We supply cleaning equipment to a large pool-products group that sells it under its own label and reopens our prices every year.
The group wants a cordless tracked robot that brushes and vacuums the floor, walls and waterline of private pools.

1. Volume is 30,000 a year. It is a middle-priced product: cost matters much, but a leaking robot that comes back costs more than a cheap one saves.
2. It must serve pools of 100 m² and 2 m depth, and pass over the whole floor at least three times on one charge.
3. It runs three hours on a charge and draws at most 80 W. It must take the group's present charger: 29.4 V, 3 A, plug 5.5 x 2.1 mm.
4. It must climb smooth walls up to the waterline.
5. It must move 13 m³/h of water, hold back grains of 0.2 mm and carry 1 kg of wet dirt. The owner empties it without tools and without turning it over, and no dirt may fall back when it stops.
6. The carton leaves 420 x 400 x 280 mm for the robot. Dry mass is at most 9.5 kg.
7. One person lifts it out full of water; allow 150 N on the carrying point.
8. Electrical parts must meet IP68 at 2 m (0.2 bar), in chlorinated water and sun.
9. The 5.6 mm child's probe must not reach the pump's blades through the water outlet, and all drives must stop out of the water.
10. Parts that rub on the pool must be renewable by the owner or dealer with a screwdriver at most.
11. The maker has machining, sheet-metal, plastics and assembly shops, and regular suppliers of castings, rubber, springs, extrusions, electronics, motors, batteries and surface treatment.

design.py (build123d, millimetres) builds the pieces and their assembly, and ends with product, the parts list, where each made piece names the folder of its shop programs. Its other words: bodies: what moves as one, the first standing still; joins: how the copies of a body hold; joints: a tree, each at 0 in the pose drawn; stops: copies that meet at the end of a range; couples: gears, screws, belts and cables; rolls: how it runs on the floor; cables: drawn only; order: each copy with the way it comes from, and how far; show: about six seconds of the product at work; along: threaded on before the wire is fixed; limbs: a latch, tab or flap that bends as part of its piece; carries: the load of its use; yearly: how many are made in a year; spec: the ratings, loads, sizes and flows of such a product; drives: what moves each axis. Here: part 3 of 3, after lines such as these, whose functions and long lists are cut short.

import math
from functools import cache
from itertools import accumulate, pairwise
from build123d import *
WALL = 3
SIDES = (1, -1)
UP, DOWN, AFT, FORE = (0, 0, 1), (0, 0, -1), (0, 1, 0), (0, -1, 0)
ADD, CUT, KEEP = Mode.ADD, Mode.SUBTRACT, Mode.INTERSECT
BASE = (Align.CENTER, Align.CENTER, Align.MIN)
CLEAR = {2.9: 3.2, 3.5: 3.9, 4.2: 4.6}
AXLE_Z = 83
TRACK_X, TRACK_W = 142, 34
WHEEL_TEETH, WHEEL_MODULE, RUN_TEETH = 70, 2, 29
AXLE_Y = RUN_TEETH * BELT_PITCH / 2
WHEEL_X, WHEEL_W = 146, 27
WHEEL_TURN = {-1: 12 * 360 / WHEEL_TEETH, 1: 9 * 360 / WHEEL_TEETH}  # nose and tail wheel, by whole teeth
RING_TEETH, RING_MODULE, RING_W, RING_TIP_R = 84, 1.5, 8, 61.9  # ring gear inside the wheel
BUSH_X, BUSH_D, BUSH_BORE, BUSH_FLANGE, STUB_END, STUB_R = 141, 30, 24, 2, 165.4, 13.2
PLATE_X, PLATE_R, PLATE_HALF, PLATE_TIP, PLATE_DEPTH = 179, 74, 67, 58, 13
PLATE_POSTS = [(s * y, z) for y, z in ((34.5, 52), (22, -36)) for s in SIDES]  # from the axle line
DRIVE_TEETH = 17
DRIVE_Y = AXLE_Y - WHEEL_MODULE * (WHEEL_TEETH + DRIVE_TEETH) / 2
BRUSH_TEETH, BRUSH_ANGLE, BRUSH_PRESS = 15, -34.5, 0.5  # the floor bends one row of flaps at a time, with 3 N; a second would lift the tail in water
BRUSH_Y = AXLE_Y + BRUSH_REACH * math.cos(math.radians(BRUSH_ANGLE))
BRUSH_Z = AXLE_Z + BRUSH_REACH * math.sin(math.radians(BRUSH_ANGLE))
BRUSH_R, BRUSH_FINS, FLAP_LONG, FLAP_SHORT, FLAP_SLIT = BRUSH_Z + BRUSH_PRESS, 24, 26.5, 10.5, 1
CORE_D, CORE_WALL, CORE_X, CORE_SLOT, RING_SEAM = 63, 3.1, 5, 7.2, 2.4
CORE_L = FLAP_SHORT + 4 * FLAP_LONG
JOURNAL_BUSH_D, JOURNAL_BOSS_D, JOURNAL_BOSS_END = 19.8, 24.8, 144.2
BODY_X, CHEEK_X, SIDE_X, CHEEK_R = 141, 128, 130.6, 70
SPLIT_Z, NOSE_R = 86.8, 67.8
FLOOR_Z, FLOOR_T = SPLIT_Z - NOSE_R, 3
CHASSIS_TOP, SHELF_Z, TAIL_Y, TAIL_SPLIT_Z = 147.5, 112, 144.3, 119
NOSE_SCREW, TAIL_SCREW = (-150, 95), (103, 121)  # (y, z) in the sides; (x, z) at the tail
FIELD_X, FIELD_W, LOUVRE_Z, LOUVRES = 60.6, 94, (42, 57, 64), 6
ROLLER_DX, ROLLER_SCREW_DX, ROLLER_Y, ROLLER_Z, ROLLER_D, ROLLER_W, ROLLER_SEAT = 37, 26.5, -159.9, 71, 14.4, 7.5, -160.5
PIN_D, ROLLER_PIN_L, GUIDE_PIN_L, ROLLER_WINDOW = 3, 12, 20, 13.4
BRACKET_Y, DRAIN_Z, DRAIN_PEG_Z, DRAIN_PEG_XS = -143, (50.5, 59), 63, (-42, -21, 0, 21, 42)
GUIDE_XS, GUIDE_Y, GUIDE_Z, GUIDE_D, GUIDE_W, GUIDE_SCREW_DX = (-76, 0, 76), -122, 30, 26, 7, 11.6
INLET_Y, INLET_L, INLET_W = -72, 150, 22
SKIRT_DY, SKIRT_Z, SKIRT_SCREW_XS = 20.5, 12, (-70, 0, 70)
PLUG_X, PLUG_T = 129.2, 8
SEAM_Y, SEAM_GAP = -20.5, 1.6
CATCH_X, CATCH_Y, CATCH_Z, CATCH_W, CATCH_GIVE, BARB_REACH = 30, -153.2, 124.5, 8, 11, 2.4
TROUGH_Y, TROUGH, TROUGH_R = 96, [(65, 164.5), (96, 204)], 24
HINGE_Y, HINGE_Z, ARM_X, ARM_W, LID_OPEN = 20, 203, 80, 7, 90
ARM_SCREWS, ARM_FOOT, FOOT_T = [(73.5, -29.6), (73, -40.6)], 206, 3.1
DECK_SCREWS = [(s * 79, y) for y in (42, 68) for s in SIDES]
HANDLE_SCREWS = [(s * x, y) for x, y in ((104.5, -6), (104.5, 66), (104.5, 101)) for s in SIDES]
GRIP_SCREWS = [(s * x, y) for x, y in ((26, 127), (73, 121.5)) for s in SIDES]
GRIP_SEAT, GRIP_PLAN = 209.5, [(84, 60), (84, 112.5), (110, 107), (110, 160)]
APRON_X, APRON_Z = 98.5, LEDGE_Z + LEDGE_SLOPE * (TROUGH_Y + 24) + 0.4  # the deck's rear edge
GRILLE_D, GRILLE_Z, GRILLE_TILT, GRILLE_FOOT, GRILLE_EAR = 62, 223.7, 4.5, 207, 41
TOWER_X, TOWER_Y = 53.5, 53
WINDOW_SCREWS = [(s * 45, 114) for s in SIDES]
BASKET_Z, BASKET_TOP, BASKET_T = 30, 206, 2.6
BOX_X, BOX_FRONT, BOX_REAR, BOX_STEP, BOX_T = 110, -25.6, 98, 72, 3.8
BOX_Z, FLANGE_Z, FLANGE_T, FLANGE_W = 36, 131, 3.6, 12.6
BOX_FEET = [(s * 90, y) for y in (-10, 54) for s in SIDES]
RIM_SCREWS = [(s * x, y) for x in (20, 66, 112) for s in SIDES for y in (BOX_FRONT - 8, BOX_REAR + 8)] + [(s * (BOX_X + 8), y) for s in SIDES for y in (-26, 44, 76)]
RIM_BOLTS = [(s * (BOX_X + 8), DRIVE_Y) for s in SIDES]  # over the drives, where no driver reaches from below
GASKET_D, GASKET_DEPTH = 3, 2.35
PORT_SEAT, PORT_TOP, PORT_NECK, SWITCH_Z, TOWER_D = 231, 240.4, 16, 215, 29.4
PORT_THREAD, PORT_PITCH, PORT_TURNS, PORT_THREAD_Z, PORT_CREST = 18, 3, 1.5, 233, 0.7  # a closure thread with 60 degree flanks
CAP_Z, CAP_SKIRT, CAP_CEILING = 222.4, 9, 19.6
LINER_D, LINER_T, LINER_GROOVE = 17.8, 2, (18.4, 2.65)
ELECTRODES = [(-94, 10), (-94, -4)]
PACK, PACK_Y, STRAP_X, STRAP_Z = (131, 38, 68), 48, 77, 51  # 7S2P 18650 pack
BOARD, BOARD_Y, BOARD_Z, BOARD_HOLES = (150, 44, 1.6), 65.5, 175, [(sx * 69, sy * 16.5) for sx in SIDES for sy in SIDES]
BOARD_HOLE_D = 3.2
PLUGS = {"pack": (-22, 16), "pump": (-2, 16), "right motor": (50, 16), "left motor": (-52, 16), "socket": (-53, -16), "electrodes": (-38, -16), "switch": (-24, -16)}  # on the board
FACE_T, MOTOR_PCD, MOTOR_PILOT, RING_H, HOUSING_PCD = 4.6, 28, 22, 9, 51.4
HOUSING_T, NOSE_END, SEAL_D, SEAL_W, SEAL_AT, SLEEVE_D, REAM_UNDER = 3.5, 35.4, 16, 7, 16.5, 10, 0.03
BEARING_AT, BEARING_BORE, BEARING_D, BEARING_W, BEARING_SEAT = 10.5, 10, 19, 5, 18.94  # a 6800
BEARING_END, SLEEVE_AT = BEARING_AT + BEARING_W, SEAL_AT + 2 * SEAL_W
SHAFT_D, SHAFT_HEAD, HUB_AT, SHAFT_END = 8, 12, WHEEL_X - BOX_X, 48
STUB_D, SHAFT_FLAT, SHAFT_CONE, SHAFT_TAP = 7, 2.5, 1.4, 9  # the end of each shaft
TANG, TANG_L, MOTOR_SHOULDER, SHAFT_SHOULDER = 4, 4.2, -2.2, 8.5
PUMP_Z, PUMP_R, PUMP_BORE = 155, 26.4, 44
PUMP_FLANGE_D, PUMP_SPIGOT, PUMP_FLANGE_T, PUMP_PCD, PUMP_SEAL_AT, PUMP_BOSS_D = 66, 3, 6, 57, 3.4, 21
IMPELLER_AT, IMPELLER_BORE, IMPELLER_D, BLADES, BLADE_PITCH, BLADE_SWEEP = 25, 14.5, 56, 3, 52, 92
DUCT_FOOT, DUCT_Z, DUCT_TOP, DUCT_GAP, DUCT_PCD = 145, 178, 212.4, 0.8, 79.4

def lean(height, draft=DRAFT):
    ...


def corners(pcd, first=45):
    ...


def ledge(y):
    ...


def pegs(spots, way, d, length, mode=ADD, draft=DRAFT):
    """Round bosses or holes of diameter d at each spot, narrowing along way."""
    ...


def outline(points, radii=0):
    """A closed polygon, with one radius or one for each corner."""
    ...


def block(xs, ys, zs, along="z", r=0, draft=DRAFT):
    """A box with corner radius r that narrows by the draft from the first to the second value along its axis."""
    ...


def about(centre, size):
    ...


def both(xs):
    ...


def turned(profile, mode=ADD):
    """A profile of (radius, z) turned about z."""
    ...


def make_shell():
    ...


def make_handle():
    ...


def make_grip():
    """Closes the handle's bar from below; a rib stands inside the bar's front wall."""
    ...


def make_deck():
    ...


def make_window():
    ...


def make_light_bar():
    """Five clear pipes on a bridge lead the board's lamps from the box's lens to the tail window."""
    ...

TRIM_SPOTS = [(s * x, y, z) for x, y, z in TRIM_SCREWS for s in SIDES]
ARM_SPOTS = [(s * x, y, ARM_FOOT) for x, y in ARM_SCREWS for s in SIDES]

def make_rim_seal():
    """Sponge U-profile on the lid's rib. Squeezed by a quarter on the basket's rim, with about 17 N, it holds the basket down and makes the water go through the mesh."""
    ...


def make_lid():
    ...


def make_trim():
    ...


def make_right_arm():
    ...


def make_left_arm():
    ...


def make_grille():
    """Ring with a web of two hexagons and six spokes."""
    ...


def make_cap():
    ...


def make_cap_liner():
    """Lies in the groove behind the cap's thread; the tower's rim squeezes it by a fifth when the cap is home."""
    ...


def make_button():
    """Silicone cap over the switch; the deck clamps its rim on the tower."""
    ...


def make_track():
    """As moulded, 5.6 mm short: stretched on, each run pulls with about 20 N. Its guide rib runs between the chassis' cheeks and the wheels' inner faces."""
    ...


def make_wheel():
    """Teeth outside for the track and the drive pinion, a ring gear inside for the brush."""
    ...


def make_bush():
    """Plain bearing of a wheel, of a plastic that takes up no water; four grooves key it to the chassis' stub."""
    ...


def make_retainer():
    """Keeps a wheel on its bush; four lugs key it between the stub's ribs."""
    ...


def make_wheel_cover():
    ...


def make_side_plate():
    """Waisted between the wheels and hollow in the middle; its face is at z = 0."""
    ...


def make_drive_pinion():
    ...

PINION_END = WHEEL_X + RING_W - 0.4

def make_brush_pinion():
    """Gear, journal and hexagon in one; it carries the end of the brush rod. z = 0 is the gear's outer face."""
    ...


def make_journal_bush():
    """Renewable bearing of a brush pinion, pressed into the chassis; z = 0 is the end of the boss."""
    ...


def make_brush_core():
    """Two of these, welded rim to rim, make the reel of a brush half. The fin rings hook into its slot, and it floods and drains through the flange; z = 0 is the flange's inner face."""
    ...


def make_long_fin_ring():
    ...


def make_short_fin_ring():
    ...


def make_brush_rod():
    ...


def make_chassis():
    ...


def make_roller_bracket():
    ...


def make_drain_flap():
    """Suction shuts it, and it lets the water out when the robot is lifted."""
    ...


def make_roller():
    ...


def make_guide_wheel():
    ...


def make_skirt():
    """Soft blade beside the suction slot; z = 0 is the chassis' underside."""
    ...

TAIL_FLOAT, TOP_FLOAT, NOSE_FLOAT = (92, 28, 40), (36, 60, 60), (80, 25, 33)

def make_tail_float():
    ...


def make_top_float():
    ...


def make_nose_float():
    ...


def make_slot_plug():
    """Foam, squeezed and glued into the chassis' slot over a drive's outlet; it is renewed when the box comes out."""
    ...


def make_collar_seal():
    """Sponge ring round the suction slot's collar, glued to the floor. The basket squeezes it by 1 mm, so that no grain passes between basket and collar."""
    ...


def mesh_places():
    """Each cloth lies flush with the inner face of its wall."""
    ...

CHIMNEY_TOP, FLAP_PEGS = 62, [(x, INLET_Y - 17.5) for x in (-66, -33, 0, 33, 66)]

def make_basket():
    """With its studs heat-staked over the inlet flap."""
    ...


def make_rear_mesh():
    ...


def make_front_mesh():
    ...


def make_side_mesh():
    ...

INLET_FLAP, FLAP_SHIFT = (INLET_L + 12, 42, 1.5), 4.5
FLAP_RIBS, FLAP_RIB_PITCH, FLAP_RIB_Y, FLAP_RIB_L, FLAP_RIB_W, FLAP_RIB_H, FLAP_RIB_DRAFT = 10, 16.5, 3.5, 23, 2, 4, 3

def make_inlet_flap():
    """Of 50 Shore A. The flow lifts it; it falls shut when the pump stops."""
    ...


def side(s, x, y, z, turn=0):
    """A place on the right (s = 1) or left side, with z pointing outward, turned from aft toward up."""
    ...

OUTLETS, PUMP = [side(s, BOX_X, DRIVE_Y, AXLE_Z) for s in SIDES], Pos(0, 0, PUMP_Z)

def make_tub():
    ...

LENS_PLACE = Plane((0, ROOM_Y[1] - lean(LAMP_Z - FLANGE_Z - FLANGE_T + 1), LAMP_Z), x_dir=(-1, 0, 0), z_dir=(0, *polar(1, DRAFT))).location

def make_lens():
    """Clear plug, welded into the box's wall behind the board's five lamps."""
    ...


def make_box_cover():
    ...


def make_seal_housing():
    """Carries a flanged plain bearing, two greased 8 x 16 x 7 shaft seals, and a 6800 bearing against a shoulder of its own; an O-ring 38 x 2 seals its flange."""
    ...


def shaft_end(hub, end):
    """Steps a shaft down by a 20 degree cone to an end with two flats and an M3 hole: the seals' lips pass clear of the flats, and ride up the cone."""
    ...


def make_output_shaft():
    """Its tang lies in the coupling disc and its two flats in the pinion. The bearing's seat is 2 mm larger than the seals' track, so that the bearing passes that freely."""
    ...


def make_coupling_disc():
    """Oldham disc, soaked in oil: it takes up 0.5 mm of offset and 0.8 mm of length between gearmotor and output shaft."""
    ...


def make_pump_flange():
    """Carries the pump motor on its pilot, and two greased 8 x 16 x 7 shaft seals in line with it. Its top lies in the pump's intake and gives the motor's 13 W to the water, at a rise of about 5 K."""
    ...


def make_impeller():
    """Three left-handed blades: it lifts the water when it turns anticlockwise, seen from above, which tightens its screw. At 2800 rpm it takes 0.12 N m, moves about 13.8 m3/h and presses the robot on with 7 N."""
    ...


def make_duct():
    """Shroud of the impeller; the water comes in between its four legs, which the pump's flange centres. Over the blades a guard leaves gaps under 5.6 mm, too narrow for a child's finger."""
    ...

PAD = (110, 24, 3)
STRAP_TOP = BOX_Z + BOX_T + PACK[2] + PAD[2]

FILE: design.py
@cache
def make_strap():
    """Holds the pack down through a foam pad on its top."""
    x, t, top = PACK[0] / 2 + 1.2, 2.4, STRAP_TOP - 1
    half = [(x, top), (x + 1.5, STRAP_Z), (STRAP_X + 5.5, STRAP_Z), (STRAP_X + 5.5, STRAP_Z + t), (x + 1.5 + t, STRAP_Z + t), (x + t, top + t)]
    section = lambda: outline([(a, -14, z) for a, z in half + [(-a, z) for a, z in half[::-1]]], [1, 0.8, 0, 0, 0.8, 3, 3, 0.8, 0, 0, 0.8, 1])
    with BuildPart() as strap:
        add(Solid.extrude(Face(section()), (0, 28, 0)))
        add(block((-90, 90), (-13, 13), (STRAP_Z - 1, top + 5)), mode=KEEP)
        add([block((-x, x), about(s * 7, 1.8), (top + 1, top + t + 6)) for s in SIDES])
        pegs([(s * STRAP_X, 0, STRAP_Z) for s in SIDES], UP, CLEAR[3.5], t, CUT, 0)
    return strap.part


@cache
def make_pad():
    with BuildPart() as pad:
        with BuildSketch():
            RectangleRounded(*PAD[:2], 2)
        extrude(amount=PAD[2])
    return pad.part


@cache
def make_board():
    with BuildPart() as board:
        with BuildSketch():
            Rectangle(*BOARD[:2])
            with Locations(BOARD_HOLES):
                Circle(BOARD_HOLE_D / 2, mode=CUT)
        extrude(amount=BOARD[2])
    return board.part



def pan_head(d, across_, high):
    with BuildPart() as head:
        Cylinder(across_ / 2, high, align=BASE)
        fillet(head.edges().sort_by(Axis.Z)[-1], high * 0.42)
        with PolarLocations(0, 2, angular_range=180):
            add(block(about(0, d), about(0, d / 4), (high, high * 0.45), draft=10), mode=CUT)
    return head.part


@cache
def make_tapping_screw(d, length):
    with BuildPart() as screw:
        turned([(0, 0), (d / 2, 0), (d / 2, 0.8 * d - length), (0.1 * d, -length), (0, -length)])
        add(pan_head(d, 1.9 * d, 0.83 * d))
    return screw.part


@cache
def make_machine_screw(length):
    with BuildPart() as screw:
        pegs([(0, 0, 0)], DOWN, 3, length, draft=0)
        add(pan_head(3, 5.6, 2.4))
    return screw.part


def make_tube(bore, outside, length, edge=0.0):
    with BuildPart() as tube:
        Cylinder(outside / 2, length, align=BASE)
        if edge:
            chamfer(tube.edges().filter_by(GeomType.CIRCLE), edge)
        if bore:
            Cylinder(bore / 2, length, align=BASE, mode=CUT)
    return tube.part


def make_o_ring(bore, cord):
    with BuildPart() as ring:
        Torus((bore + cord) / 2, cord / 2)
    return ring.part


def make_gasket():
    with BuildPart() as gasket:
        path = outline([(-BOX_X, BOX_FRONT), (BOX_X, BOX_FRONT), (BOX_X, BOX_REAR), (-BOX_X, BOX_REAR)], 9)
        with BuildSketch(Plane(path @ 0, z_dir=path % 0)):
            Circle(GASKET_D / 2)
        sweep(path=path)
    return gasket.part


def make_shaft_seal():
    with BuildPart() as seal:
        turned([(8, 0.3), (7.7, 0), (4.6, 0), (3.95, 1), (4.8, 2), (3.95, 5), (4.6, 6), (5.6, 6), (5.6, 2), (7, 2), (7, SEAL_W), (8, SEAL_W)])
    return seal.part


def make_plain_bearing():
    with BuildPart() as bearing:
        turned([(4.03, 0), (7.5, 0), (7.5, 1), (SLEEVE_D / 2, 1), (SLEEVE_D / 2, 3.6), (4.8, 4), (4.03, 4)])
    return bearing.part


def make_motor_case(stages):
    """z = 0 is the mounting face; stages are (diameter, length) behind it."""
    with BuildPart() as case:
        pegs([(0, 0, 0)], UP, MOTOR_PILOT, 2, draft=0)
        for (size, length), z in zip(stages, accumulate([0] + [length for _, length in stages])):
            pegs([(0, 0, -z)], DOWN, size, length, draft=0)
        pegs([(0, 0, 2)], DOWN, SHAFT_D + 0.1, 22, CUT, 0)
        pegs([(x, y, 0) for x, y in corners(MOTOR_PCD)], DOWN, 3, 7, CUT, 0)
    return case.part


def make_gearmotor_shaft():
    with BuildPart() as shaft:
        shoulder = FACE_T + MOTOR_SHOULDER
        pegs([(0, 0, -19.9)], UP, SHAFT_D, 19.9 + shoulder + TANG_L, draft=0)
        add([block((-5, 5), ys, (shoulder, 20), draft=0) for ys in both((TANG / 2, 5))], mode=CUT)
    return shaft.part


def make_pump_shaft():
    with BuildPart() as shaft:
        pegs([(0, 0, -19.9)], UP, SHAFT_D, 19.9 + IMPELLER_AT + IMPELLER_BORE, draft=0)
        shaft_end(IMPELLER_AT, IMPELLER_AT + IMPELLER_BORE)
    return shaft.part


def make_pack():
    with BuildPart() as pack:
        with BuildSketch():
            RectangleRounded(*PACK[:2], 9)
        extrude(amount=PACK[2])
    return pack.part


def make_socket():
    with BuildPart() as socket:
        turned([(0, -15), (3, -15), (3, -11), (4, -11), (4, 0), (5.25, 0), (5.25, 2), (2.8, 2), (2.8, -7), (1, -7), (1, 0.5), (0, 0.5)])
    return socket.part


def make_switch():
    with BuildPart() as switch:
        turned([(0, -18), (4, -18), (4, -13), (6, -13), (6, 0), (7.5, 0), (7.5, 1.5), (4, 1.5), (4, 3.9), (0, 3.9)])
    return switch.part


def make_nut(thread, flats, thickness):
    with BuildPart() as nut:
        with BuildSketch():
            RegularPolygon(flats / 2, 6, major_radius=False)
            Circle(thread / 2, mode=CUT)
        extrude(amount=thickness)
    return nut.part


# Places

def facing(spot, way):
    """A place whose z points along way."""
    return Plane(spot, z_dir=way).location


def names(piece, *numbers):
    return [f"{piece}-{n}" for n in numbers]


def every(piece, count):
    return names(piece, *range(1, count + 1))


def put(copies, way, travel):
    return {"put": [copies] if isinstance(copies, str) else copies, "from": list(way), "travel": travel}


WHEELS = [(s, end) for s in SIDES for end in (1, -1)]  # right tail, right nose, left tail, left nose
HAND = {1: "right", -1: "left"}
BRUSH_TURN = BRUSH_ANGLE + (WHEEL_TURN[1] - BRUSH_ANGLE) * RING_TEETH / BRUSH_TEETH + 2 * 360 / BRUSH_TEETH  # in mesh, and at rest between two rows of flaps
SHAFTS = [place * Rot(0, 0, 180 / DRIVE_TEETH) for place in OUTLETS]
ROLLERS = [(s * FIELD_X, k) for s in SIDES for k in SIDES]
SKIRTS = [Pos(0, INLET_Y + s * SKIRT_DY, FLOOR_Z) * Rot(0, 0, 90 - 90 * s) for s in SIDES]
FLOAT_Y = TAIL_Y - WALL - 0.3 - TAIL_FLOAT[1] / 2


def inner_wall(z):
    return CHEEK_X + lean(23) - lean(171 - z)


def brush(s, x):
    return side(s, x, BRUSH_Y, BRUSH_Z, BRUSH_TURN)


if __name__ == "__main__":
    tapping, machine_screw = make_tapping_screw, make_machine_screw(10)
    roller_pin, guide_pin = (make_tube(0, PIN_D, length, 0.3) for length in (ROLLER_PIN_L, GUIDE_PIN_L))
    gearmotor, pump_motor, gearmotor_shaft = make_motor_case([(36, 35), (35.8, 57)]), make_motor_case([(42, 50)]), make_gearmotor_shaft()
    inner_ring, outer_ring, seal, plain_bearing = make_tube(BEARING_BORE, 13, BEARING_W), make_tube(13.1, BEARING_D, BEARING_W, 0.3), make_shaft_seal(), make_plain_bearing()
    hinge_pin, electrode, housing_ring = make_tube(0, 4, 20, 0.4), make_tube(0, PIN_D, 16, 0.3), make_o_ring(38, 2)
    assembly = Compound(children=[
        Location() * make_chassis(),  # Chassis-1
        *[Pos(s * FIELD_X, 0, 0) * make_roller_bracket() for s in SIDES],  # Roller bracket
        *[Plane((s * FIELD_X, BRACKET_Y, DRAIN_PEG_Z), x_dir=(1, 0, 0), z_dir=FORE).location * make_drain_flap() for s in SIDES],  # Drain flap
        *[side(1, x + k * ROLLER_DX, ROLLER_Y, ROLLER_Z) * make_roller() for x, k in ROLLERS],  # Roller
        *[side(1, x + k * ROLLER_DX - ROLLER_PIN_L / 2, ROLLER_Y, ROLLER_Z) * roller_pin for x, k in ROLLERS],  # Roller pin
        *[facing((x + k * ROLLER_SCREW_DX, ROLLER_SEAT, ROLLER_Z), FORE) * tapping(2.9, 13) for x, k in ROLLERS],  # Roller screw
        *[side(1, x, GUIDE_Y, GUIDE_Z) * make_guide_wheel() for x in GUIDE_XS],  # Guide wheel
        *[side(1, x - GUIDE_PIN_L / 2, GUIDE_Y, GUIDE_Z) * guide_pin for x in GUIDE_XS],  # Guide pin
        *[facing((x + s * GUIDE_SCREW_DX, GUIDE_Y, GUIDE_Z - PIN_D / 2), DOWN) * tapping(2.9, 9.5) for x in GUIDE_XS for s in SIDES],  # Guide screw
        *[place * make_skirt() for place in SKIRTS],  # Skirt
        *[place * facing((x, 0, -2), DOWN) * tapping(2.9, 9.5) for place in SKIRTS for x in SKIRT_SCREW_XS],  # Skirt screw
        *[Pos(s * (TAIL_FLOAT[0] / 2 + 1), FLOAT_Y, SHELF_Z + WALL + TAIL_FLOAT[2] / 2) * make_tail_float() for s in SIDES],  # Tail float
        *[Pos(s * 60, 1.5, FLANGE_Z + FLANGE_T + TOP_FLOAT[2] / 2) * make_top_float() for s in SIDES],  # Top float
        *[Pos(s * 85, -147.3, SPLIT_Z - 1.7 + NOSE_FLOAT[2] / 2) * make_nose_float() for s in SIDES],  # Nose float
        *[Plane((s * PLUG_X, DRIVE_Y, AXLE_Z), x_dir=(0, s, 0), z_dir=(s, 0, 0)).location * make_slot_plug() for s in SIDES],  # Slot plug
        Pos(0, INLET_Y, FLOOR_Z + FLOOR_T) * make_collar_seal(),  # Collar seal-1
        *[Plane((s * PLATE_X, 0, AXLE_Z), x_dir=(0, s, 0), z_dir=(s, 0, 0)).location * make_side_plate() for s in SIDES],  # Side plate
        *[facing((s * inner_wall(AXLE_Z + z - 1), y, AXLE_Z + z), (-s, 0, 0)) * tapping(4.2, 32) for s in SIDES for y, z in PLATE_POSTS],  # Plate screw
        Location() * make_tub(),  # Tub-1
        Location() * make_box_cover(),  # Box cover-1
        Pos(0, 0, FLANGE_Z - GASKET_DEPTH / 2) * make_gasket(),  # Box gasket-1
        *[facing((x, y, FLANGE_Z - FLANGE_T), DOWN) * tapping(3.5, 13) for x, y in RIM_SCREWS],  # Rim screw
        *[Pos(x, y, FLANGE_Z + FLANGE_T) * make_machine_screw(12) for x, y in RIM_BOLTS],  # Rim bolt
        *[facing((x, y, FLANGE_Z - FLANGE_T), DOWN) * make_nut(3, 5.5, 2.4) for x, y in RIM_BOLTS],  # Rim nut
        *[facing((x, y, FLOOR_Z), DOWN) * tapping(3.5, 13) for x, y in BOX_FEET],  # Foot screw
        *[place * Pos(0, 0, -FACE_T) * gearmotor for place in OUTLETS],  # Gearmotor case
        *[place * Pos(0, 0, -FACE_T) * gearmotor_shaft for place in SHAFTS],  # Gearmotor output
        PUMP * pump_motor,  # Pump motor case-1
        PUMP * make_pump_shaft(),  # Pump motor rotor-1
        *[place * Pos(x, y, 0) * machine_screw for place in OUTLETS for x, y in corners(MOTOR_PCD)],  # Motor screw
        *[place * Pos(0, 0, (MOTOR_SHOULDER + SHAFT_SHOULDER) / 2) * make_coupling_disc() for place in SHAFTS],  # Coupling disc
        *[place * make_output_shaft() for place in SHAFTS],  # Output shaft
        *[place * make_seal_housing() for place in OUTLETS],  # Seal housing
        *[place * Pos(0, 0, RING_H + 0.78) * housing_ring for place in OUTLETS],  # Housing O ring
        *[place * Pos(0, 0, BEARING_AT) * outer_ring for place in OUTLETS],  # Bearing outer ring
        *[place * Pos(0, 0, BEARING_AT) * inner_ring for place in OUTLETS],  # Bearing inner ring
        *[place * Pos(0, 0, first + k * SEAL_W) * seal for place, first in zip([*OUTLETS, PUMP], (SEAL_AT, SEAL_AT, PUMP_SEAL_AT)) for k in range(2)],  # Shaft seal
        *[place * Pos(0, 0, SLEEVE_AT) * plain_bearing for place in OUTLETS],  # Plain bearing
        *[place * Pos(x, y, RING_H + HOUSING_T) * tapping(2.9, 13) for place in OUTLETS for x, y in corners(HOUSING_PCD)],  # Housing screw
        PUMP * make_pump_flange(),  # Pump flange-1
        PUMP * Pos(0, 0, PUMP_SPIGOT - 0.75) * make_o_ring(PUMP_BORE, 2),  # Pump O ring-1
        *[PUMP * Pos(x, y, PUMP_FLANGE_T) * make_machine_screw(12) for x, y in corners(MOTOR_PCD)],  # Pump motor screw
        *[PUMP * Pos(x, y, PUMP_FLANGE_T) * tapping(2.9, 13) for x, y in corners(PUMP_PCD, 0)],  # Flange screw
        *[place * Pos(0, 0, HUB_AT) * make_drive_pinion() for place in SHAFTS],  # Drive pinion
        PUMP * Pos(0, 0, IMPELLER_AT) * make_impeller(),  # Impeller-1
        *[place * Pos(0, 0, end + 2.5) * machine_screw for place, end in zip([*SHAFTS, PUMP], (SHAFT_END, SHAFT_END, IMPELLER_AT + IMPELLER_BORE))],  # Hub screw
        Location() * make_duct(),  # Duct-1
        *[Pos(x, y, DUCT_FOOT + 2.5) * tapping(2.9, 9.5) for x, y in corners(DUCT_PCD)],  # Duct screw
        Pos(0, PACK_Y, BOX_Z + BOX_T) * make_pack(),  # Battery pack-1
        Pos(0, PACK_Y, STRAP_TOP - PAD[2]) * make_pad(),  # Pack pad-1
        Pos(0, PACK_Y, 0) * make_strap(),  # Pack strap-1
        *[Pos(s * STRAP_X, PACK_Y, STRAP_Z + 2.4) * tapping(3.5, 13) for s in SIDES],  # Strap screw
        Pos(0, BOARD_Y, BOARD_Z) * Rot(180, 0, 0) * make_board(),  # Main board-1
        *[facing((x, BOARD_Y + y, BOARD_Z - BOARD[2]), DOWN) * tapping(2.9, 9.5) for x, y in BOARD_HOLES],  # Board screw
        Pos(-TOWER_X, TOWER_Y, PORT_SEAT) * make_socket(),  # Charging socket-1
        Pos(-TOWER_X, TOWER_Y, PORT_SEAT - 4.6) * make_nut(8, 10, 2),  # Socket nut-1
        Pos(-TOWER_X, TOWER_Y, CAP_Z + CAP_CEILING - LINER_T) * make_cap_liner(),  # Cap liner-1
        Pos(-TOWER_X, TOWER_Y, CAP_Z) * make_cap(),  # Port cap-1
        Pos(TOWER_X, TOWER_Y, SWITCH_Z + 3) * make_switch(),  # Power switch-1
        Pos(TOWER_X, TOWER_Y, SWITCH_Z - 4.5) * make_nut(12, 14, 2),  # Switch nut-1
        Pos(TOWER_X, TOWER_Y, SWITCH_Z) * make_button(),  # Button-1
        LENS_PLACE * make_lens(),  # Lens-1
        Location() * make_light_bar(),  # Light bar-1
        *[Pos(x, y, FLANGE_Z - 4) * electrode for x, y in ELECTRODES],  # Water electrode
        *[side(s, BUSH_X, end * AXLE_Y, AXLE_Z) * make_bush() for s, end in WHEELS],  # Wheel bush
        *[side(s, WHEEL_X, end * AXLE_Y, AXLE_Z, WHEEL_TURN[end]) * make_wheel() for s, end in WHEELS],  # Wheel
        *[side(s, STUB_END, end * AXLE_Y, AXLE_Z) * make_retainer() for s, end in WHEELS],  # Wheel retainer
        *[side(s, STUB_END + 2.6, end * AXLE_Y, AXLE_Z) * tapping(4.2, 32) for s, end in WHEELS],  # Wheel screw
        *[side(s, WHEEL_X + WHEEL_W, end * AXLE_Y, AXLE_Z, WHEEL_TURN[end]) * make_wheel_cover() for s, end in WHEELS],  # Wheel cover
        *[side(s, TRACK_X, 0, AXLE_Z) * make_track() for s in SIDES],  # Track
        *[place * make_brush_core() for s in SIDES for place in (brush(s, CORE_X) * Rot(180, 0, 0), brush(s, CORE_X + CORE_L))],  # Brush core
        *[brush(s, CORE_X + 0.15) * make_short_fin_ring() for s in SIDES],  # Short fin ring
        *[brush(s, CORE_X + CORE_L - 0.15 - k * FLAP_LONG) * Rot(180, 0, 0) * make_long_fin_ring() for s in SIDES for k in range(4)],  # Long fin ring
        *[brush(s, JOURNAL_BOSS_END) * make_journal_bush() for s in SIDES],  # Journal bush
        *[brush(s, PINION_END) * make_brush_pinion() for s in SIDES],  # Brush pinion
        brush(1, 0) * make_brush_rod(),  # Brush rod-1
        Location() * make_basket(),  # Basket-1
        mesh_places()["rear"] * make_rear_mesh(),  # Rear mesh-1
        mesh_places()["front"] * make_front_mesh(),  # Front mesh-1
        *[mesh_places()[which] * make_side_mesh() for which in ("right", "left")],  # Side mesh
        Pos(0, INLET_Y, CHIMNEY_TOP) * make_inlet_flap(),  # Inlet flap-1
        Location() * make_shell(),  # Shell-1
        *[side(s, BODY_X - lean(NOSE_SCREW[1] - 85.5), *NOSE_SCREW) * tapping(3.5, 13) for s in SIDES],  # Shell screw
        *[facing((s * TAIL_SCREW[0], TAIL_Y + 2.5, TAIL_SCREW[1]), AFT) * tapping(3.5, 13) for s in SIDES],  # Shell screw
        Location() * make_window(),  # Tail window-1
        *[facing((x, y, TROUGH[0][1] - WALL), DOWN) * tapping(3.5, 13) for x, y in WINDOW_SCREWS],  # Window screw
        Location() * make_handle(),  # Handle-1
        *[facing((x, y, ledge(y) - WALL - 0.4), DOWN) * tapping(3.5, 13) for x, y in HANDLE_SCREWS],  # Handle screw
        Location() * make_grip(),  # Handle underside-1
        *[facing((x, y, GRIP_SEAT + 0.6), DOWN) * tapping(2.9, 9.5) for x, y in GRIP_SCREWS],  # Grip screw
        Location() * make_deck(),  # Deck-1
        *[facing((x, y, ledge(y) - WALL - 0.4), DOWN) * tapping(3.5, 13) for x, y in DECK_SCREWS],  # Deck screw
        Location() * make_grille(),  # Grille-1
        *[facing((s * GRILLE_EAR, 0, GRILLE_FOOT), DOWN) * tapping(2.9, 9.5) for s in SIDES],  # Grille screw
        Location() * make_lid(),  # Lid-1
        Location() * make_rim_seal(),  # Rim seal-1
        Location() * make_trim(),  # Lid trim-1
        Location() * make_right_arm(),  # Right hinge arm-1
        Location() * make_left_arm(),  # Left hinge arm-1
        *[side(s, ARM_X, HINGE_Y, HINGE_Z) * hinge_pin for s in SIDES],  # Hinge pin
        *[facing((x, y, z - FOOT_T + 0.05), DOWN) * tapping(2.9, 9.5) for x, y, z in ARM_SPOTS],  # Arm screw
        *[facing((x, y, z - 2), DOWN) * tapping(2.9, 9.5) for x, y, z in TRIM_SPOTS],  # Trim screw
    ])


# The product

BLUE, BLACK, GREY, WHITE = "#17377e plastic", "#1b1b1d plastic", "#cfd3d4 plastic", "#eeeef0 plastic"

# Nothing that runs under water is of nylon, which swells there.
MADE = {
    "Chassis": ("PC-ABS", BLACK), "Roller bracket": ("ABS", BLACK), "Drain flap": ("silicone", "black rubber"), "Roller": ("acetal (POM)", BLACK),
    "Guide wheel": ("acetal (POM)", BLACK), "Skirt": ("TPE", "black rubber"), "Tail float": ("foam", WHITE), "Top float": ("foam", BLACK), "Nose float": ("foam", BLACK),
    "Slot plug": ("foam", "black rubber"), "Collar seal": ("foam", "black rubber"), "Side plate": ("PC-ABS", "#28282a plastic"),
    "Tub": ("PC-ABS", "#38383b plastic"), "Box cover": ("PC-ABS", "#38383b plastic"), "Output shaft": ("stainless steel 316", "stainless steel"),
    "Seal housing": ("PP-GF30", BLACK), "Drive pinion": ("acetal (POM)", WHITE), "Impeller": ("PP-GF30", BLACK), "Duct": ("ABS", BLACK),
    "Coupling disc": ("sintered steel", "steel"), "Pump flange": ("aluminium 6061-T6", "black anodised aluminium"), "Cap liner": ("silicone", WHITE), "Lens": ("PC", "clear"), "Light bar": ("PC", "clear"),
    "Pack pad": ("foam", "black rubber"), "Pack strap": ("ABS", BLACK), "Main board": ("FR4", "green plastic"), "Port cap": ("PC", "clear"),
    "Button": ("silicone", GREY), "Wheel bush": ("HDPE", WHITE), "Wheel": ("acetal (POM)", BLACK), "Wheel retainer": ("ABS", WHITE),
    "Wheel cover": ("ABS", "#222224 plastic"), "Track": ("TPU", GREY), "Brush core": ("ABS", WHITE), "Short fin ring": ("TPE", BLACK),
    "Long fin ring": ("TPE", BLACK), "Journal bush": ("HDPE", WHITE), "Brush pinion": ("acetal (POM)", WHITE), "Brush rod": ("stainless steel 316", "stainless steel"),
    "Basket": ("PP", WHITE), "Rear mesh": ("fabric", "#b4bcc0 plastic"), "Front mesh": ("fabric", "#b4bcc0 plastic"), "Side mesh": ("fabric", "#b4bcc0 plastic"),
    "Inlet flap": ("silicone", "black rubber"), "Shell": ("ABS", BLUE), "Tail window": ("PC", "#17171b plastic"), "Handle": ("PC-ABS", BLUE),
    "Handle underside": ("PC-ABS", BLUE), "Deck": ("ABS", BLUE), "Grille": ("ABS", BLACK), "Lid": ("PC", "#111831 plastic"), "Lid trim": ("ABS", GREY),
    "Right hinge arm": ("acetal (POM)", WHITE), "Left hinge arm": ("acetal (POM)", WHITE),
}
# The M3 screws come with a thread-locking patch
STAINLESS = {
    "TAPPING 2.9x9.5": ["Guide screw", "Skirt screw", "Board screw", "Grip screw", "Grille screw", "Trim screw", "Arm screw", "Duct screw"],
    "TAPPING 2.9x13": ["Roller screw", "Housing screw", "Flange screw"],
    "TAPPING 3.5x13": ["Rim screw", "Foot screw", "Strap screw", "Shell screw", "Window screw", "Handle screw", "Deck screw"],
    "TAPPING 4.2x32": ["Plate screw", "Wheel screw"], "ISO7045 M3x10": ["Motor screw", "Hub screw"], "ISO7045 M3x12": ["Rim bolt"], "ISO4032 M3": ["Rim nut"],
    "ISO2338 3x12": ["Roller pin"], "ISO2338 3x20": ["Guide pin"], "ISO2338 3x16": ["Water electrode"], "grooved pin ISO 8745 4 x 20": ["Hinge pin"],
    "BEARING 6800": ["Bearing outer ring", "Bearing inner ring"],
}
GEARMOTOR = "geared DC motor 36 mm, 24 V 12 W, 51:1, 88 rpm, 0.8 N m, with Hall sensor, 8 mm shaft ordered with a 4 mm tang"
PUMP_MOTOR = "brushless motor 42 x 50 with built-in commutation and a PWM speed input, 24 V 45 W, 2800 rpm, 0.12 N m, on two ball bearings, 8 mm shaft of hardened 17-4 stainless, ordered with two flats and an M3 hole"
MOTOR_THREADS = [{"male": False, "d": 3, "pitch": 0.5, "from": [x, y, 0], "to": [x, y, -7]} for x, y in corners(MOTOR_PCD)]
GEARING = WHEEL_TEETH / DRIVE_TEETH

pieces = {name: {"folder": name.lower().replace(" ", "_"), "material": material, "finish": finish} for name, (material, finish) in MADE.items()}
pieces |= {name: {"bought": size, "finish": "stainless steel", "material": "stainless steel 316"} for size, group in STAINLESS.items() for name in group}
pieces |= {
    "Gearmotor case": {"bought": GEARMOTOR, "finish": "zinc steel", "grams": 460, "threads": MOTOR_THREADS},
    "Gearmotor output": {"bought": GEARMOTOR, "finish": "steel", "grams": 11},
    "Pump motor case": {"bought": PUMP_MOTOR, "finish": "black paint", "grams": 330, "threads": MOTOR_THREADS},
    "Pump motor rotor": {"bought": PUMP_MOTOR, "finish": "stainless steel", "grams": 21,
                         "threads": [{"male": False, "d": 3, "pitch": 0.5, "from": [0, 0, IMPELLER_AT + IMPELLER_BORE], "to": [0, 0, IMPELLER_AT + IMPELLER_BORE - SHAFT_TAP]}]},
    "Pump motor screw": {"bought": "sealing screw M3 x 12, pan head with an O-ring under it", "finish": "stainless steel", "material": "stainless steel 316", "grams": 1,
                         "threads": [{"male": True, "d": 3, "pitch": 0.5, "from": [0, 0, 0], "to": [0, 0, -12]}]},
    "Battery pack": {"bought": "lithium-ion battery pack 7S2P 25.2 V 6400 mAh with protection board and thermistor", "finish": "#2a62c9 plastic", "grams": 760},
    "Shaft seal": {"bought": "radial shaft seal 8 x 16 x 7", "finish": "black rubber", "material": "rubber FKM", "grams": 2},
    "Plain bearing": {"bought": "flanged polymer plain bearing 8 x 10 x 4, flange 15 x 1, for use under water", "finish": "dark grey plastic", "material": "acetal (POM)", "grams": 0.3},
    "Box gasket": {"bought": "O-ring 210 x 3, 50 Shore A", "finish": "red rubber", "material": "silicone", "grams": 6},
    "Housing O ring": {"bought": "ORING 38x2", "material": "rubber EPDM"},
    "Pump O ring": {"bought": "ORING 44x2", "material": "rubber EPDM"},
    "Rim seal": {"bought": "soft EPDM sponge U-profile 3.4 x 4 for a 1.6 mm edge, 625 long", "finish": "black rubber", "material": "foam", "grams": 2},
    "Charging socket": {"bought": "sealed DC socket 5.5 x 2.1, M8 x 0.75, 30 V 5 A", "finish": "nickel steel", "grams": 3, "threads": [{"male": True, "d": 8, "pitch": 0.75, "from": [0, 0, 0], "to": [0, 0, -11]}]},
    "Socket nut": {"bought": "panel nut M8 x 0.75, 10 across flats", "finish": "stainless steel", "grams": 0.6, "threads": [{"male": False, "d": 8, "pitch": 0.75, "from": [0, 0, 0], "to": [0, 0, 2]}]},
    "Power switch": {"bought": "latching push switch M12 x 0.75, IP68, 36 V 2 A", "finish": "stainless steel", "grams": 8, "threads": [{"male": True, "d": 12, "pitch": 0.75, "from": [0, 0, 0], "to": [0, 0, -13]}]},
    "Switch nut": {"bought": "panel nut M12 x 0.75, 14 across flats", "finish": "stainless steel", "grams": 1, "threads": [{"male": False, "d": 12, "pitch": 0.75, "from": [0, 0, 0], "to": [0, 0, 2]}]},
}
pieces["Basket"]["set"] = pieces["Roller bracket"]["set"] = True
pieces["Output shaft"]["threads"] = [{"male": False, "d": 3, "pitch": 0.5, "from": [0, 0, SHAFT_END], "to": [0, 0, SHAFT_END - SHAFT_TAP]}]

MESHES = ["Rear mesh-1", "Front mesh-1", "Side mesh-1", "Side mesh-2"]
bodies = {
    "frame": ["Chassis-1"],
    "impeller": ["Impeller-1", "Pump motor rotor-1", "Hub screw-3"],
    "lid": ["Lid-1", "Rim seal-1", "Lid trim-1", "Right hinge arm-1", "Left hinge arm-1", *every("Hinge pin", 2), *every("Arm screw", 4), *every("Trim screw", len(TRIM_SPOTS))],
    "basket": ["Basket-1", "Inlet flap-1", *MESHES],
    "cap": ["Port cap-1", "Cap liner-1"],
}
joints = [
    {"name": "impeller", "type": "hinge", "on": "frame", "moves": "impeller", "at": [0, 0, PUMP_Z + IMPELLER_AT], "axis": list(UP)},
    {"name": "lid", "type": "hinge", "on": "frame", "moves": "lid", "at": [0, HINGE_Y, HINGE_Z], "axis": [-1, 0, 0], "range": [0, LID_OPEN], "after": {"catch": CATCH_GIVE}, "holds_by": "hand"},
    {"name": "basket", "type": "slide", "on": "frame", "moves": "basket", "at": [0, INLET_Y, BASKET_Z], "axis": list(UP), "range": [0, 135], "after": {"catch": CATCH_GIVE, "lid": LID_OPEN}, "comes_out": True, "holds_by": "hand"},
    {"name": "cap", "type": "screw", "on": "frame", "moves": "cap", "at": [-TOWER_X, TOWER_Y, CAP_Z], "axis": list(UP), "pitch": PORT_PITCH, "range": [0, 1080], "comes_out": True},
]
joins = [["Basket-1", copy, "overmould"] for copy in MESHES]
joins += [["Basket-1", "Inlet flap-1", "stake"], ["Pack pad-1", "Pack strap-1", "glue"], ["Hinge pin-1", "Right hinge arm-1", "press"], ["Hinge pin-2", "Left hinge arm-1", "press"]]
joins += [[copy, "Box cover-1", "glue"] for copy in ("Charging socket-1", "Power switch-1", *every("Water electrode", 2))]  # potted; nuts hold socket and switch
joins += [["Lens-1", "Box cover-1", "weld"], ["Rim seal-1", "Lid-1", "glue"], ["Collar seal-1", "Chassis-1", "glue"], ["Cap liner-1", "Port cap-1", "snap"], *([copy, "Pump flange-1", "press"] for copy in names("Shaft seal", 5, 6))]
couples, drives = [], [{"joint": "impeller", "by": ["Pump motor case-1", "Pump motor rotor-1"], "rated": 0.12, "peak": 0.3, "speed": 2800 * 6}]


def spins(name, copies, at):
    bodies[name] = copies
    joints.append({"name": name, "type": "hinge", "on": "frame", "moves": name, "at": list(at), "axis": [-1, 0, 0]})


for n in (1, 2):
    joins += [[copy, f"Seal housing-{n}", "press"] for copy in (f"Bearing outer ring-{n}", f"Plain bearing-{n}", *names("Shaft seal", 2 * n - 1, 2 * n))] + [[f"Bearing inner ring-{n}", f"Output shaft-{n}", "press"]]
for n, (s, end) in enumerate(WHEELS, 1):
    spins(f"{HAND[s]} {'track' if end > 0 else 'nose wheel'}", [f"Wheel-{n}", f"Wheel cover-{n}"], (s * (WHEEL_X + RING_W), end * AXLE_Y, AXLE_Z))
    joins.append([f"Wheel cover-{n}", f"Wheel-{n}", "snap"])
for n, (x, k) in enumerate(ROLLERS, 1):
    spins(f"roller {n}", [f"Roller-{n}"], (x + k * ROLLER_DX, ROLLER_Y, ROLLER_Z))
for n, x in enumerate(GUIDE_XS, 1):
    spins(f"guide wheel {n}", [f"Guide wheel-{n}"], (x, GUIDE_Y, GUIDE_Z))
for n, s in enumerate(SIDES, 1):
    hand, tail, nose = HAND[s], f"Wheel-{2 * n - 1}", f"Wheel-{2 * n}"
    reel, rings = names("Brush core", 2 * n - 1, 2 * n), [f"Short fin ring-{n}", *names("Long fin ring", *range(4 * n - 3, 4 * n + 1))]
    spins(f"{hand} pinion", [f"{piece}-{n}" for piece in ("Drive pinion", "Gearmotor output", "Coupling disc", "Output shaft", "Bearing inner ring", "Hub screw")], (s * WHEEL_X, DRIVE_Y, AXLE_Z))
    spins(f"{hand} brush", [*reel, f"Brush pinion-{n}", *rings] + ["Brush rod-1"] * (s > 0), (s * SIDE_X, BRUSH_Y, BRUSH_Z))  # the rod floats in both halves
    joins += [[*reel, "weld"], [f"Journal bush-{n}", "Chassis-1", "press"], [f"Tail float-{n}", "Chassis-1", "glue"], [f"Roller bracket-{n}", f"Drain flap-{n}", "stake"]]
    joins += [[f"Top float-{n}", "Box cover-1", "glue"], [f"Nose float-{n}", f"Roller bracket-{n}", "glue"], [f"Slot plug-{n}", "Chassis-1", "glue"]]
    couples += [
        {"follows": f"{hand} pinion", "drive": f"{hand} track", "ratio": -GEARING, "between": [f"Drive pinion-{n}", tail]},
        {"follows": f"{hand} brush", "drive": f"{hand} track", "ratio": RING_TEETH / BRUSH_TEETH, "between": [f"Brush pinion-{n}", tail]},
        {"follows": f"{hand} nose wheel", "drive": f"{hand} track", "between": [nose, tail], "belt": f"Track-{n}"},
    ]
    drives.append({"joint": f"{hand} track", "by": [f"Gearmotor case-{n}", f"Gearmotor output-{n}"], "rated": 2.9, "peak": 7, "speed": round(88 * 6 / GEARING)})


def outlet_steps(n, way):
    """Screws of gearmotor n, its coupling, its seal housing and its pinion. The bearing is pressed on the shaft by its inner ring, and then into the housing by its outer ring."""
    inward, four = [-v for v in way], range(4 * n - 3, 4 * n + 1)
    shaft = [{"put": [f"Output shaft-{n}"]}, put([f"Bearing outer ring-{n}", f"Bearing inner ring-{n}"], way, 45)]
    housing = [{"put": [f"Seal housing-{n}"]}, *(put(copy, inward, 30) for copy in (f"Plain bearing-{n}", *names("Shaft seal", 2 * n, 2 * n - 1))),
               {"group": f"shaft {n}", "steps": shaft}, put(f"@shaft {n}", inward, 50), put(f"Housing O ring-{n}", inward, 10)]
    return [put(names("Motor screw", *four), way, 25), put(f"Coupling disc-{n}", way, 20), {"group": f"outlet {n}", "steps": housing}, put(f"@outlet {n}", way, 25),
            put(names("Housing screw", *four), way, 45), put(f"Drive pinion-{n}", way, 25), put(f"Hub screw-{n}", way, 15)]


def side_steps(s, n):
    """The track goes on first, and the wheels are pushed home inside it, up to its guide rib."""
    way, two = (s, 0, 0), (2 * n - 1, 2 * n)
    return [put(f"Journal bush-{n}", way, 25), put(f"Brush pinion-{n}", way, 60), put(names("Wheel bush", *two), way, 40), put(f"Track-{n}", way, 45), put(names("Wheel", *two), way, 45),
            put(names("Wheel retainer", *two), way, 20), put(names("Wheel screw", *two), way, 40), put(names("Wheel cover", *two), way, 30)]


def brush_steps(s, n):
    outer = [{"put": [f"Brush core-{2 * n}"]}, *(put(copy, (-s, 0, 0), 70) for copy in names("Long fin ring", 4 * n - 3, 4 * n - 2))]
    inner = [{"put": [f"Brush core-{2 * n - 1}"]}, *(put(copy, (s, 0, 0), 70) for copy in (f"Short fin ring-{n}", *names("Long fin ring", 4 * n, 4 * n - 1)))]
    return [{"group": f"brush {n}", "steps": [*inner, {"group": f"reel {n}", "steps": outer}, put(f"@reel {n}", (s, 0, 0), 20)]}, put(f"@brush {n}", (0, 1, -0.3), 130)]


pump_steps = [
    {"put": ["Pump flange-1"]}, put("Shaft seal-5", UP, 20), put("Shaft seal-6", UP, 12), put(["Pump motor case-1", "Pump motor rotor-1"], DOWN, 45), put(every("Pump motor screw", 4), UP, 40),
]
cover_steps = [
    {"put": ["Box cover-1"]}, put("Lens-1", AFT, 8), put(every("Water electrode", 2), UP, 20), put(["Charging socket-1", "Power switch-1"], UP, 30), put(["Socket nut-1", "Switch nut-1"], DOWN, 100),
    put("Pump O ring-1", UP, 8), {"group": "pump", "steps": pump_steps}, put("@pump", UP, 60), put(every("Flange screw", 4), UP, 45), put("Impeller-1", UP, 25), put("Hub screw-3", UP, 15),
    put("Duct-1", UP, 60), put(every("Duct screw", 4), UP, 70), put("Main board-1", DOWN, 75), put(every("Board screw", 4), DOWN, 60),
]
box_steps = [
    {"put": ["Tub-1"]}, *({"put": [f"Gearmotor case-{n}", f"Gearmotor output-{n}"], "path": [[-15 * s, 0, 0], [0, 0, 70]]} for n, s in enumerate(SIDES, 1)),
    *outlet_steps(1, (1, 0, 0)), *outlet_steps(2, (-1, 0, 0)), put("Battery pack-1", UP, 100), {"group": "strap", "steps": [{"put": ["Pack strap-1"]}, put("Pack pad-1", DOWN, 65)]}, put("@strap", UP, 85), put(every("Strap screw", 2), UP, 95),
    put("Box gasket-1", UP, 10), {"group": "cover", "steps": cover_steps}, put("@cover", UP, 40), put(every("Rim screw", len(RIM_SCREWS)), DOWN, 15),
    put(every("Rim bolt", 2), UP, 15), put(every("Rim nut", 2), DOWN, 6), put("Button-1", UP, 15), put(every("Top float", 2), UP, 60),
]
lid_steps = [
    {"put": ["Lid-1"]}, put("Rim seal-1", DOWN, 60), put("Lid trim-1", UP, 20), put(every("Trim screw", len(TRIM_SPOTS)), DOWN, 15), put(["Right hinge arm-1", "Left hinge arm-1"], DOWN, 20), put(every("Arm screw", 4), DOWN, 15),
    put("Hinge pin-1", (1, 0, 0), 12), put("Hinge pin-2", (-1, 0, 0), 12),
]
top_steps = [
    {"put": ["Shell-1"]}, put("Light bar-1", UP, 45), put("Tail window-1", UP, 45), put(every("Window screw", 2), DOWN, 15), {"group": "lid", "steps": lid_steps}, put("@lid", UP, 95) | {"turn": {"at": [0, HINGE_Y, HINGE_Z], "axis": [-1, 0, 0], "angle": 20}},
    {"group": "deck", "steps": [{"put": ["Deck-1"]}, put("Grille-1", DOWN, 35), put(every("Grille screw", 2), DOWN, 15)]},
    {"put": ["@deck"], "turn": {"at": [0, SEAM_Y, APRON_Z - 3], "axis": [1, 0, 0], "angle": 4.2}, "path": [[0, 7, 0], [0, 0, 45]]}, put(every("Deck screw", 4), DOWN, 15),
    {"group": "handle", "steps": [{"put": ["Handle-1"]}, put("Handle underside-1", DOWN, 20), put(every("Grip screw", 4), DOWN, 15)]}, put("@handle", UP, 35), put(every("Handle screw", len(HANDLE_SCREWS)), DOWN, 15),
]
basket_steps = [{"put": MESHES}, put("Basket-1", DOWN, 180), put("Inlet flap-1", UP, 150)]  # the frame is moulded round the cloths
order = [{"put": ["Chassis-1"]}]
for n in (1, 2):
    forks = [step for m, k in zip((2 * n - 1, 2 * n), SIDES) for step in (put(f"Roller-{m}", FORE, 20), put(f"Roller pin-{m}", (k, 0, 0), 25))]
    order += [{"group": f"drain {n}", "steps": [{"put": [f"Roller bracket-{n}"]}, put(f"Drain flap-{n}", FORE, 25), *forks]}, {"put": [f"@drain {n}"], "path": [[0, 8.5, 7.5], [0, 0, 110]]}]
for n in (1, 2, 3):
    order += [{"group": f"guide {n}", "steps": [{"put": [f"Guide pin-{n}"]}, put(f"Guide wheel-{n}", (1, 0, 0), 25)]}, put(f"@guide {n}", DOWN, 30)]
order += [
    put(every("Roller screw", 4), FORE, 25), put(every("Guide screw", 6), DOWN, 25), put(every("Skirt", 2), DOWN, 10), put(every("Skirt screw", 6), DOWN, 15), put(every("Tail float", 2) + every("Nose float", 2), UP, 45), put("Collar seal-1", UP, 45),
    *(step for n, s in enumerate(SIDES, 1) for step in (put(f"Side plate-{n}", (s, 0, 0), 45), put(names("Plate screw", *range(4 * n - 3, 4 * n + 1)), (-s, 0, 0), 35))),
    {"group": "box", "steps": box_steps}, put("@box", UP, 135), put(every("Foot screw", 4), DOWN, 15), put(every("Slot plug", 2), UP, 70),
    {"group": "basket", "steps": basket_steps}, put("@basket", UP, 130),
    {"group": "top", "steps": top_steps}, put("@top", UP, 165), put("Shell screw-1", (1, 0, 0), 15), put("Shell screw-2", (-1, 0, 0), 15), put(names("Shell screw", 3, 4), AFT, 20),
    *brush_steps(1, 1), *brush_steps(-1, 2), put("Brush rod-1", (1, 0, 0), 320), *side_steps(1, 1), *side_steps(-1, 2),
    {"group": "cap", "steps": [{"put": ["Port cap-1"]}, put("Cap liner-1", DOWN, 25)]}, put("@cap", UP, 25) | {"lead": PORT_PITCH, "at": [-TOWER_X, TOWER_Y, CAP_Z]},
]


def cable(d, colour, plug, *points, pin=0):
    """From its plug under the board through these points; a single core starts beside the plug's middle."""
    x, y = PLUGS[plug][0] + pin, PLUGS[plug][1]
    spots = [Vector(x, BOARD_Y - y, BOARD_Z - BOARD[2] - 1), Vector(x, BOARD_Y - y, BOARD_Z - 15), *map(Vector, points)]
    ways = [(spots[min(k + 1, len(spots) - 1)] - spots[max(k - 1, 0)]).normalized() for k in range(len(spots))]
    return {"d": d, "finish": f"{colour} rubber", "through": [["frame", list(p), list(w)] for p, w in zip(spots, ways)]}


SWITCH_WAY = [(-10, 74, 151), (60, 68, 151), (80, 65, 157), (86, 62, 170), (78, 58, 179.5), (63, 54, 180.5), (TOWER_X, TOWER_Y, 191), (TOWER_X, TOWER_Y, SWITCH_Z - 15)]
PACK_WAY = [(-20, 52, 142), (-4, 60, 128), (30, 62, 124), (72, 62, 124), (85, 73, 124), (72, 85, 125), (20, 85, 125), (-26, 82, 124), (-46, 72, 124), (-56, 65, 118), (-58, 64, STRAP_TOP - PAD[2])]
MOTOR_WAY = [(55, 48, 142), (70, 46, 127), (90, 50, 116), (97, 58, 96), (96, 59, 74), (95, 47, 62), (95, 34, 75), (93, 32, 98), (84, 22, 112), (60, 10, 115), (38, DRIVE_Y, 113), (32, DRIVE_Y, AXLE_Z + 17.9)]

# Rails: 25.2 V from the pack, 2.1 A on average and 3.2 A at full load, through the 6.3 A fuse F1 and the switch Q1.
# The controller keeps the total within 80 W; without that, both tracks blocked and the pump at its limit would take 5.3 A.
# 29.4 V, 3 A, from the charger, through the switch Q5 and D1. 3.3 V, 0.6 A, from the step-down U1, which either rail feeds, through D4 or D5.
# Pack and its thermistor: three cores to J1. Charging socket: two cores to J2. The charger wakes the controller, which lets Q5 conduct only while the pack is at 0 to 45 C, and then runs no drive.
# Pump motor, 2 A, its driver ordered for the full pack's voltage: switched by Q2, three cores to J3. U7 reads its current on the shunt R23; over 3 A, once it has run up, U7's latched alert turns Q2 off.
# The third core sets its speed: by U7's reading, the controller holds it to 38 W and 13 m3/h on the floor, and to 45 W on walls.
# Right and left gearmotor, 0.5 A: bridges U3 and U4, which limit them to 1.15 A or 2 N m, and to less where the controller needs it to stay within 80 W; five cores each with the Hall sensor, to J4 and J5.
# Power switch: two cores to J6; open, it turns Q1 off and so cuts all three drives. Water electrodes: a crimped core each to J7; while they are dry no drive runs.
# The inertial sensor U5, the controller with its radio, U2, and the five lamps for charge, mode and fault with their driver U6 are on the board. There are no brakes.
# No lead leaves the box. The three from the tub are about 300 mm long and lie in loops: they are plugged in with the cover lying upside down beside the tub, which takes 200 mm.
cables = [
    cable(4, "red", "pack", *PACK_WAY),
    cable(3.5, "black", "pump", (4, 46, 140), (4, 39, 124), (3, 30, 118), (2, 21, 118)),
    *(cable(3.5, "grey", f"{HAND[s]} motor", *[(s * x, y, z) for x, y, z in MOTOR_WAY]) for s in SIDES),
    cable(3, "red", "socket", (-63, 74, 152), (-80, 66, 157), (-86, 62, 170), (-78, 58, 179.5), (-63, 54, 180.5), (-TOWER_X, TOWER_Y, 193), (-TOWER_X, TOWER_Y, PORT_SEAT - 15)),
    *(cable(1.4, "blue", "switch", *[(x, y + k, z) for x, y, z in SWITCH_WAY], pin=k) for k in SIDES),
    *(cable(1.4, "yellow", "electrodes", (-56 + k, 74 - k, 137), (x + 4 + k, 60, 127), (x + 2 * k - 2, y + 20, 120), (x + k - 1, y + 6, 119), (x, y, FLANGE_Z - 4), pin=k) for (x, y), k in zip(ELECTRODES, SIDES)),
    {"d": 1.5, "finish": "clear", "through": [["cap", [-TOWER_X, TOWER_Y + 10, CAP_Z + 22], [0, 1, 0.6]], ["frame", [-TOWER_X, TOWER_Y + 20, 236], [0, 0.2, -1]], ["frame", [-TOWER_X, 75, 221], list(DOWN)]]},
]

product = {
    "name": "CF cordless tracked pool cleaning robot",
    "yearly": 30000,
    "pieces": pieces,
    "bodies": bodies,
    "joins": joins,
    "joints": joints,
    "stops": [{"joint": "lid", "at": LID_OPEN, "between": ["Right hinge arm-1", "Deck-1"]}, {"joint": "basket", "at": 0, "between": ["Basket-1", "Chassis-1"]}],
    "couples": couples,
    "drives": drives,
    "rolls": {"along": list(AFT), "wheels": [[f"{HAND[s]} track", f"Wheel-{2 * n - 1}"] for n, s in enumerate(SIDES, 1)]},
    "limbs": [
        {"name": "inlet flap", "of": "Inlet flap-1", "box": [[-85, -13, -1], [85, 20, 3 + FLAP_RIB_H]], "at": [0, INLET_Y - 13, CHIMNEY_TOP + INLET_FLAP[2] / 2], "axis": [1, 0, 0], "range": [0, 60]},
        {"name": "catch", "of": "Lid-1", "box": [[-40, CATCH_Y - 1.8, CATCH_Z - 6], [40, CATCH_Y + 3, CATCH_Z + 10.5]], "at": [0, CATCH_Y - 0.9, CATCH_Z + 12], "axis": [-1, 0, 0], "range": [0, CATCH_GIVE]},
    ],
    "cables": cables,
    "order": order,
    "carries": [{"on": ["Basket-1"], "newtons": 10}],
    "show": [
        {"move": {"impeller": 720, "inlet flap": 50}, "seconds": 0.5},
        {"move": {"roll": 300, "impeller": 3600}, "seconds": 1.7, "steady": True},
        {"move": {"roll": 0, "impeller": 6480}, "seconds": 1.7, "steady": True},
        {"move": {"inlet flap": 0, "catch": CATCH_GIVE}, "seconds": 0.2},
        {"move": {"lid": LID_OPEN}, "seconds": 1},
        {"move": {"basket": 130}, "seconds": 0.8},
        {"move": {"basket": 0}, "seconds": 0.6},
        {"move": {"lid": 0}, "seconds": 0.7},
        {"move": {"catch": 0}, "seconds": 0.1},
    ],
    "spec": {"size": [360, 378, 245], "grams": 8300, "volts": 25.2, "watts": 80, "ip": 68, "run_hours": 3,
             "loads": [{"on": "Handle-1", "newtons": 150, "way": list(UP), "at": [0, 128, 212]}, {"in": "Tub-1", "bar": 0.2}]},  # lifted full of water; 2 m deep
}
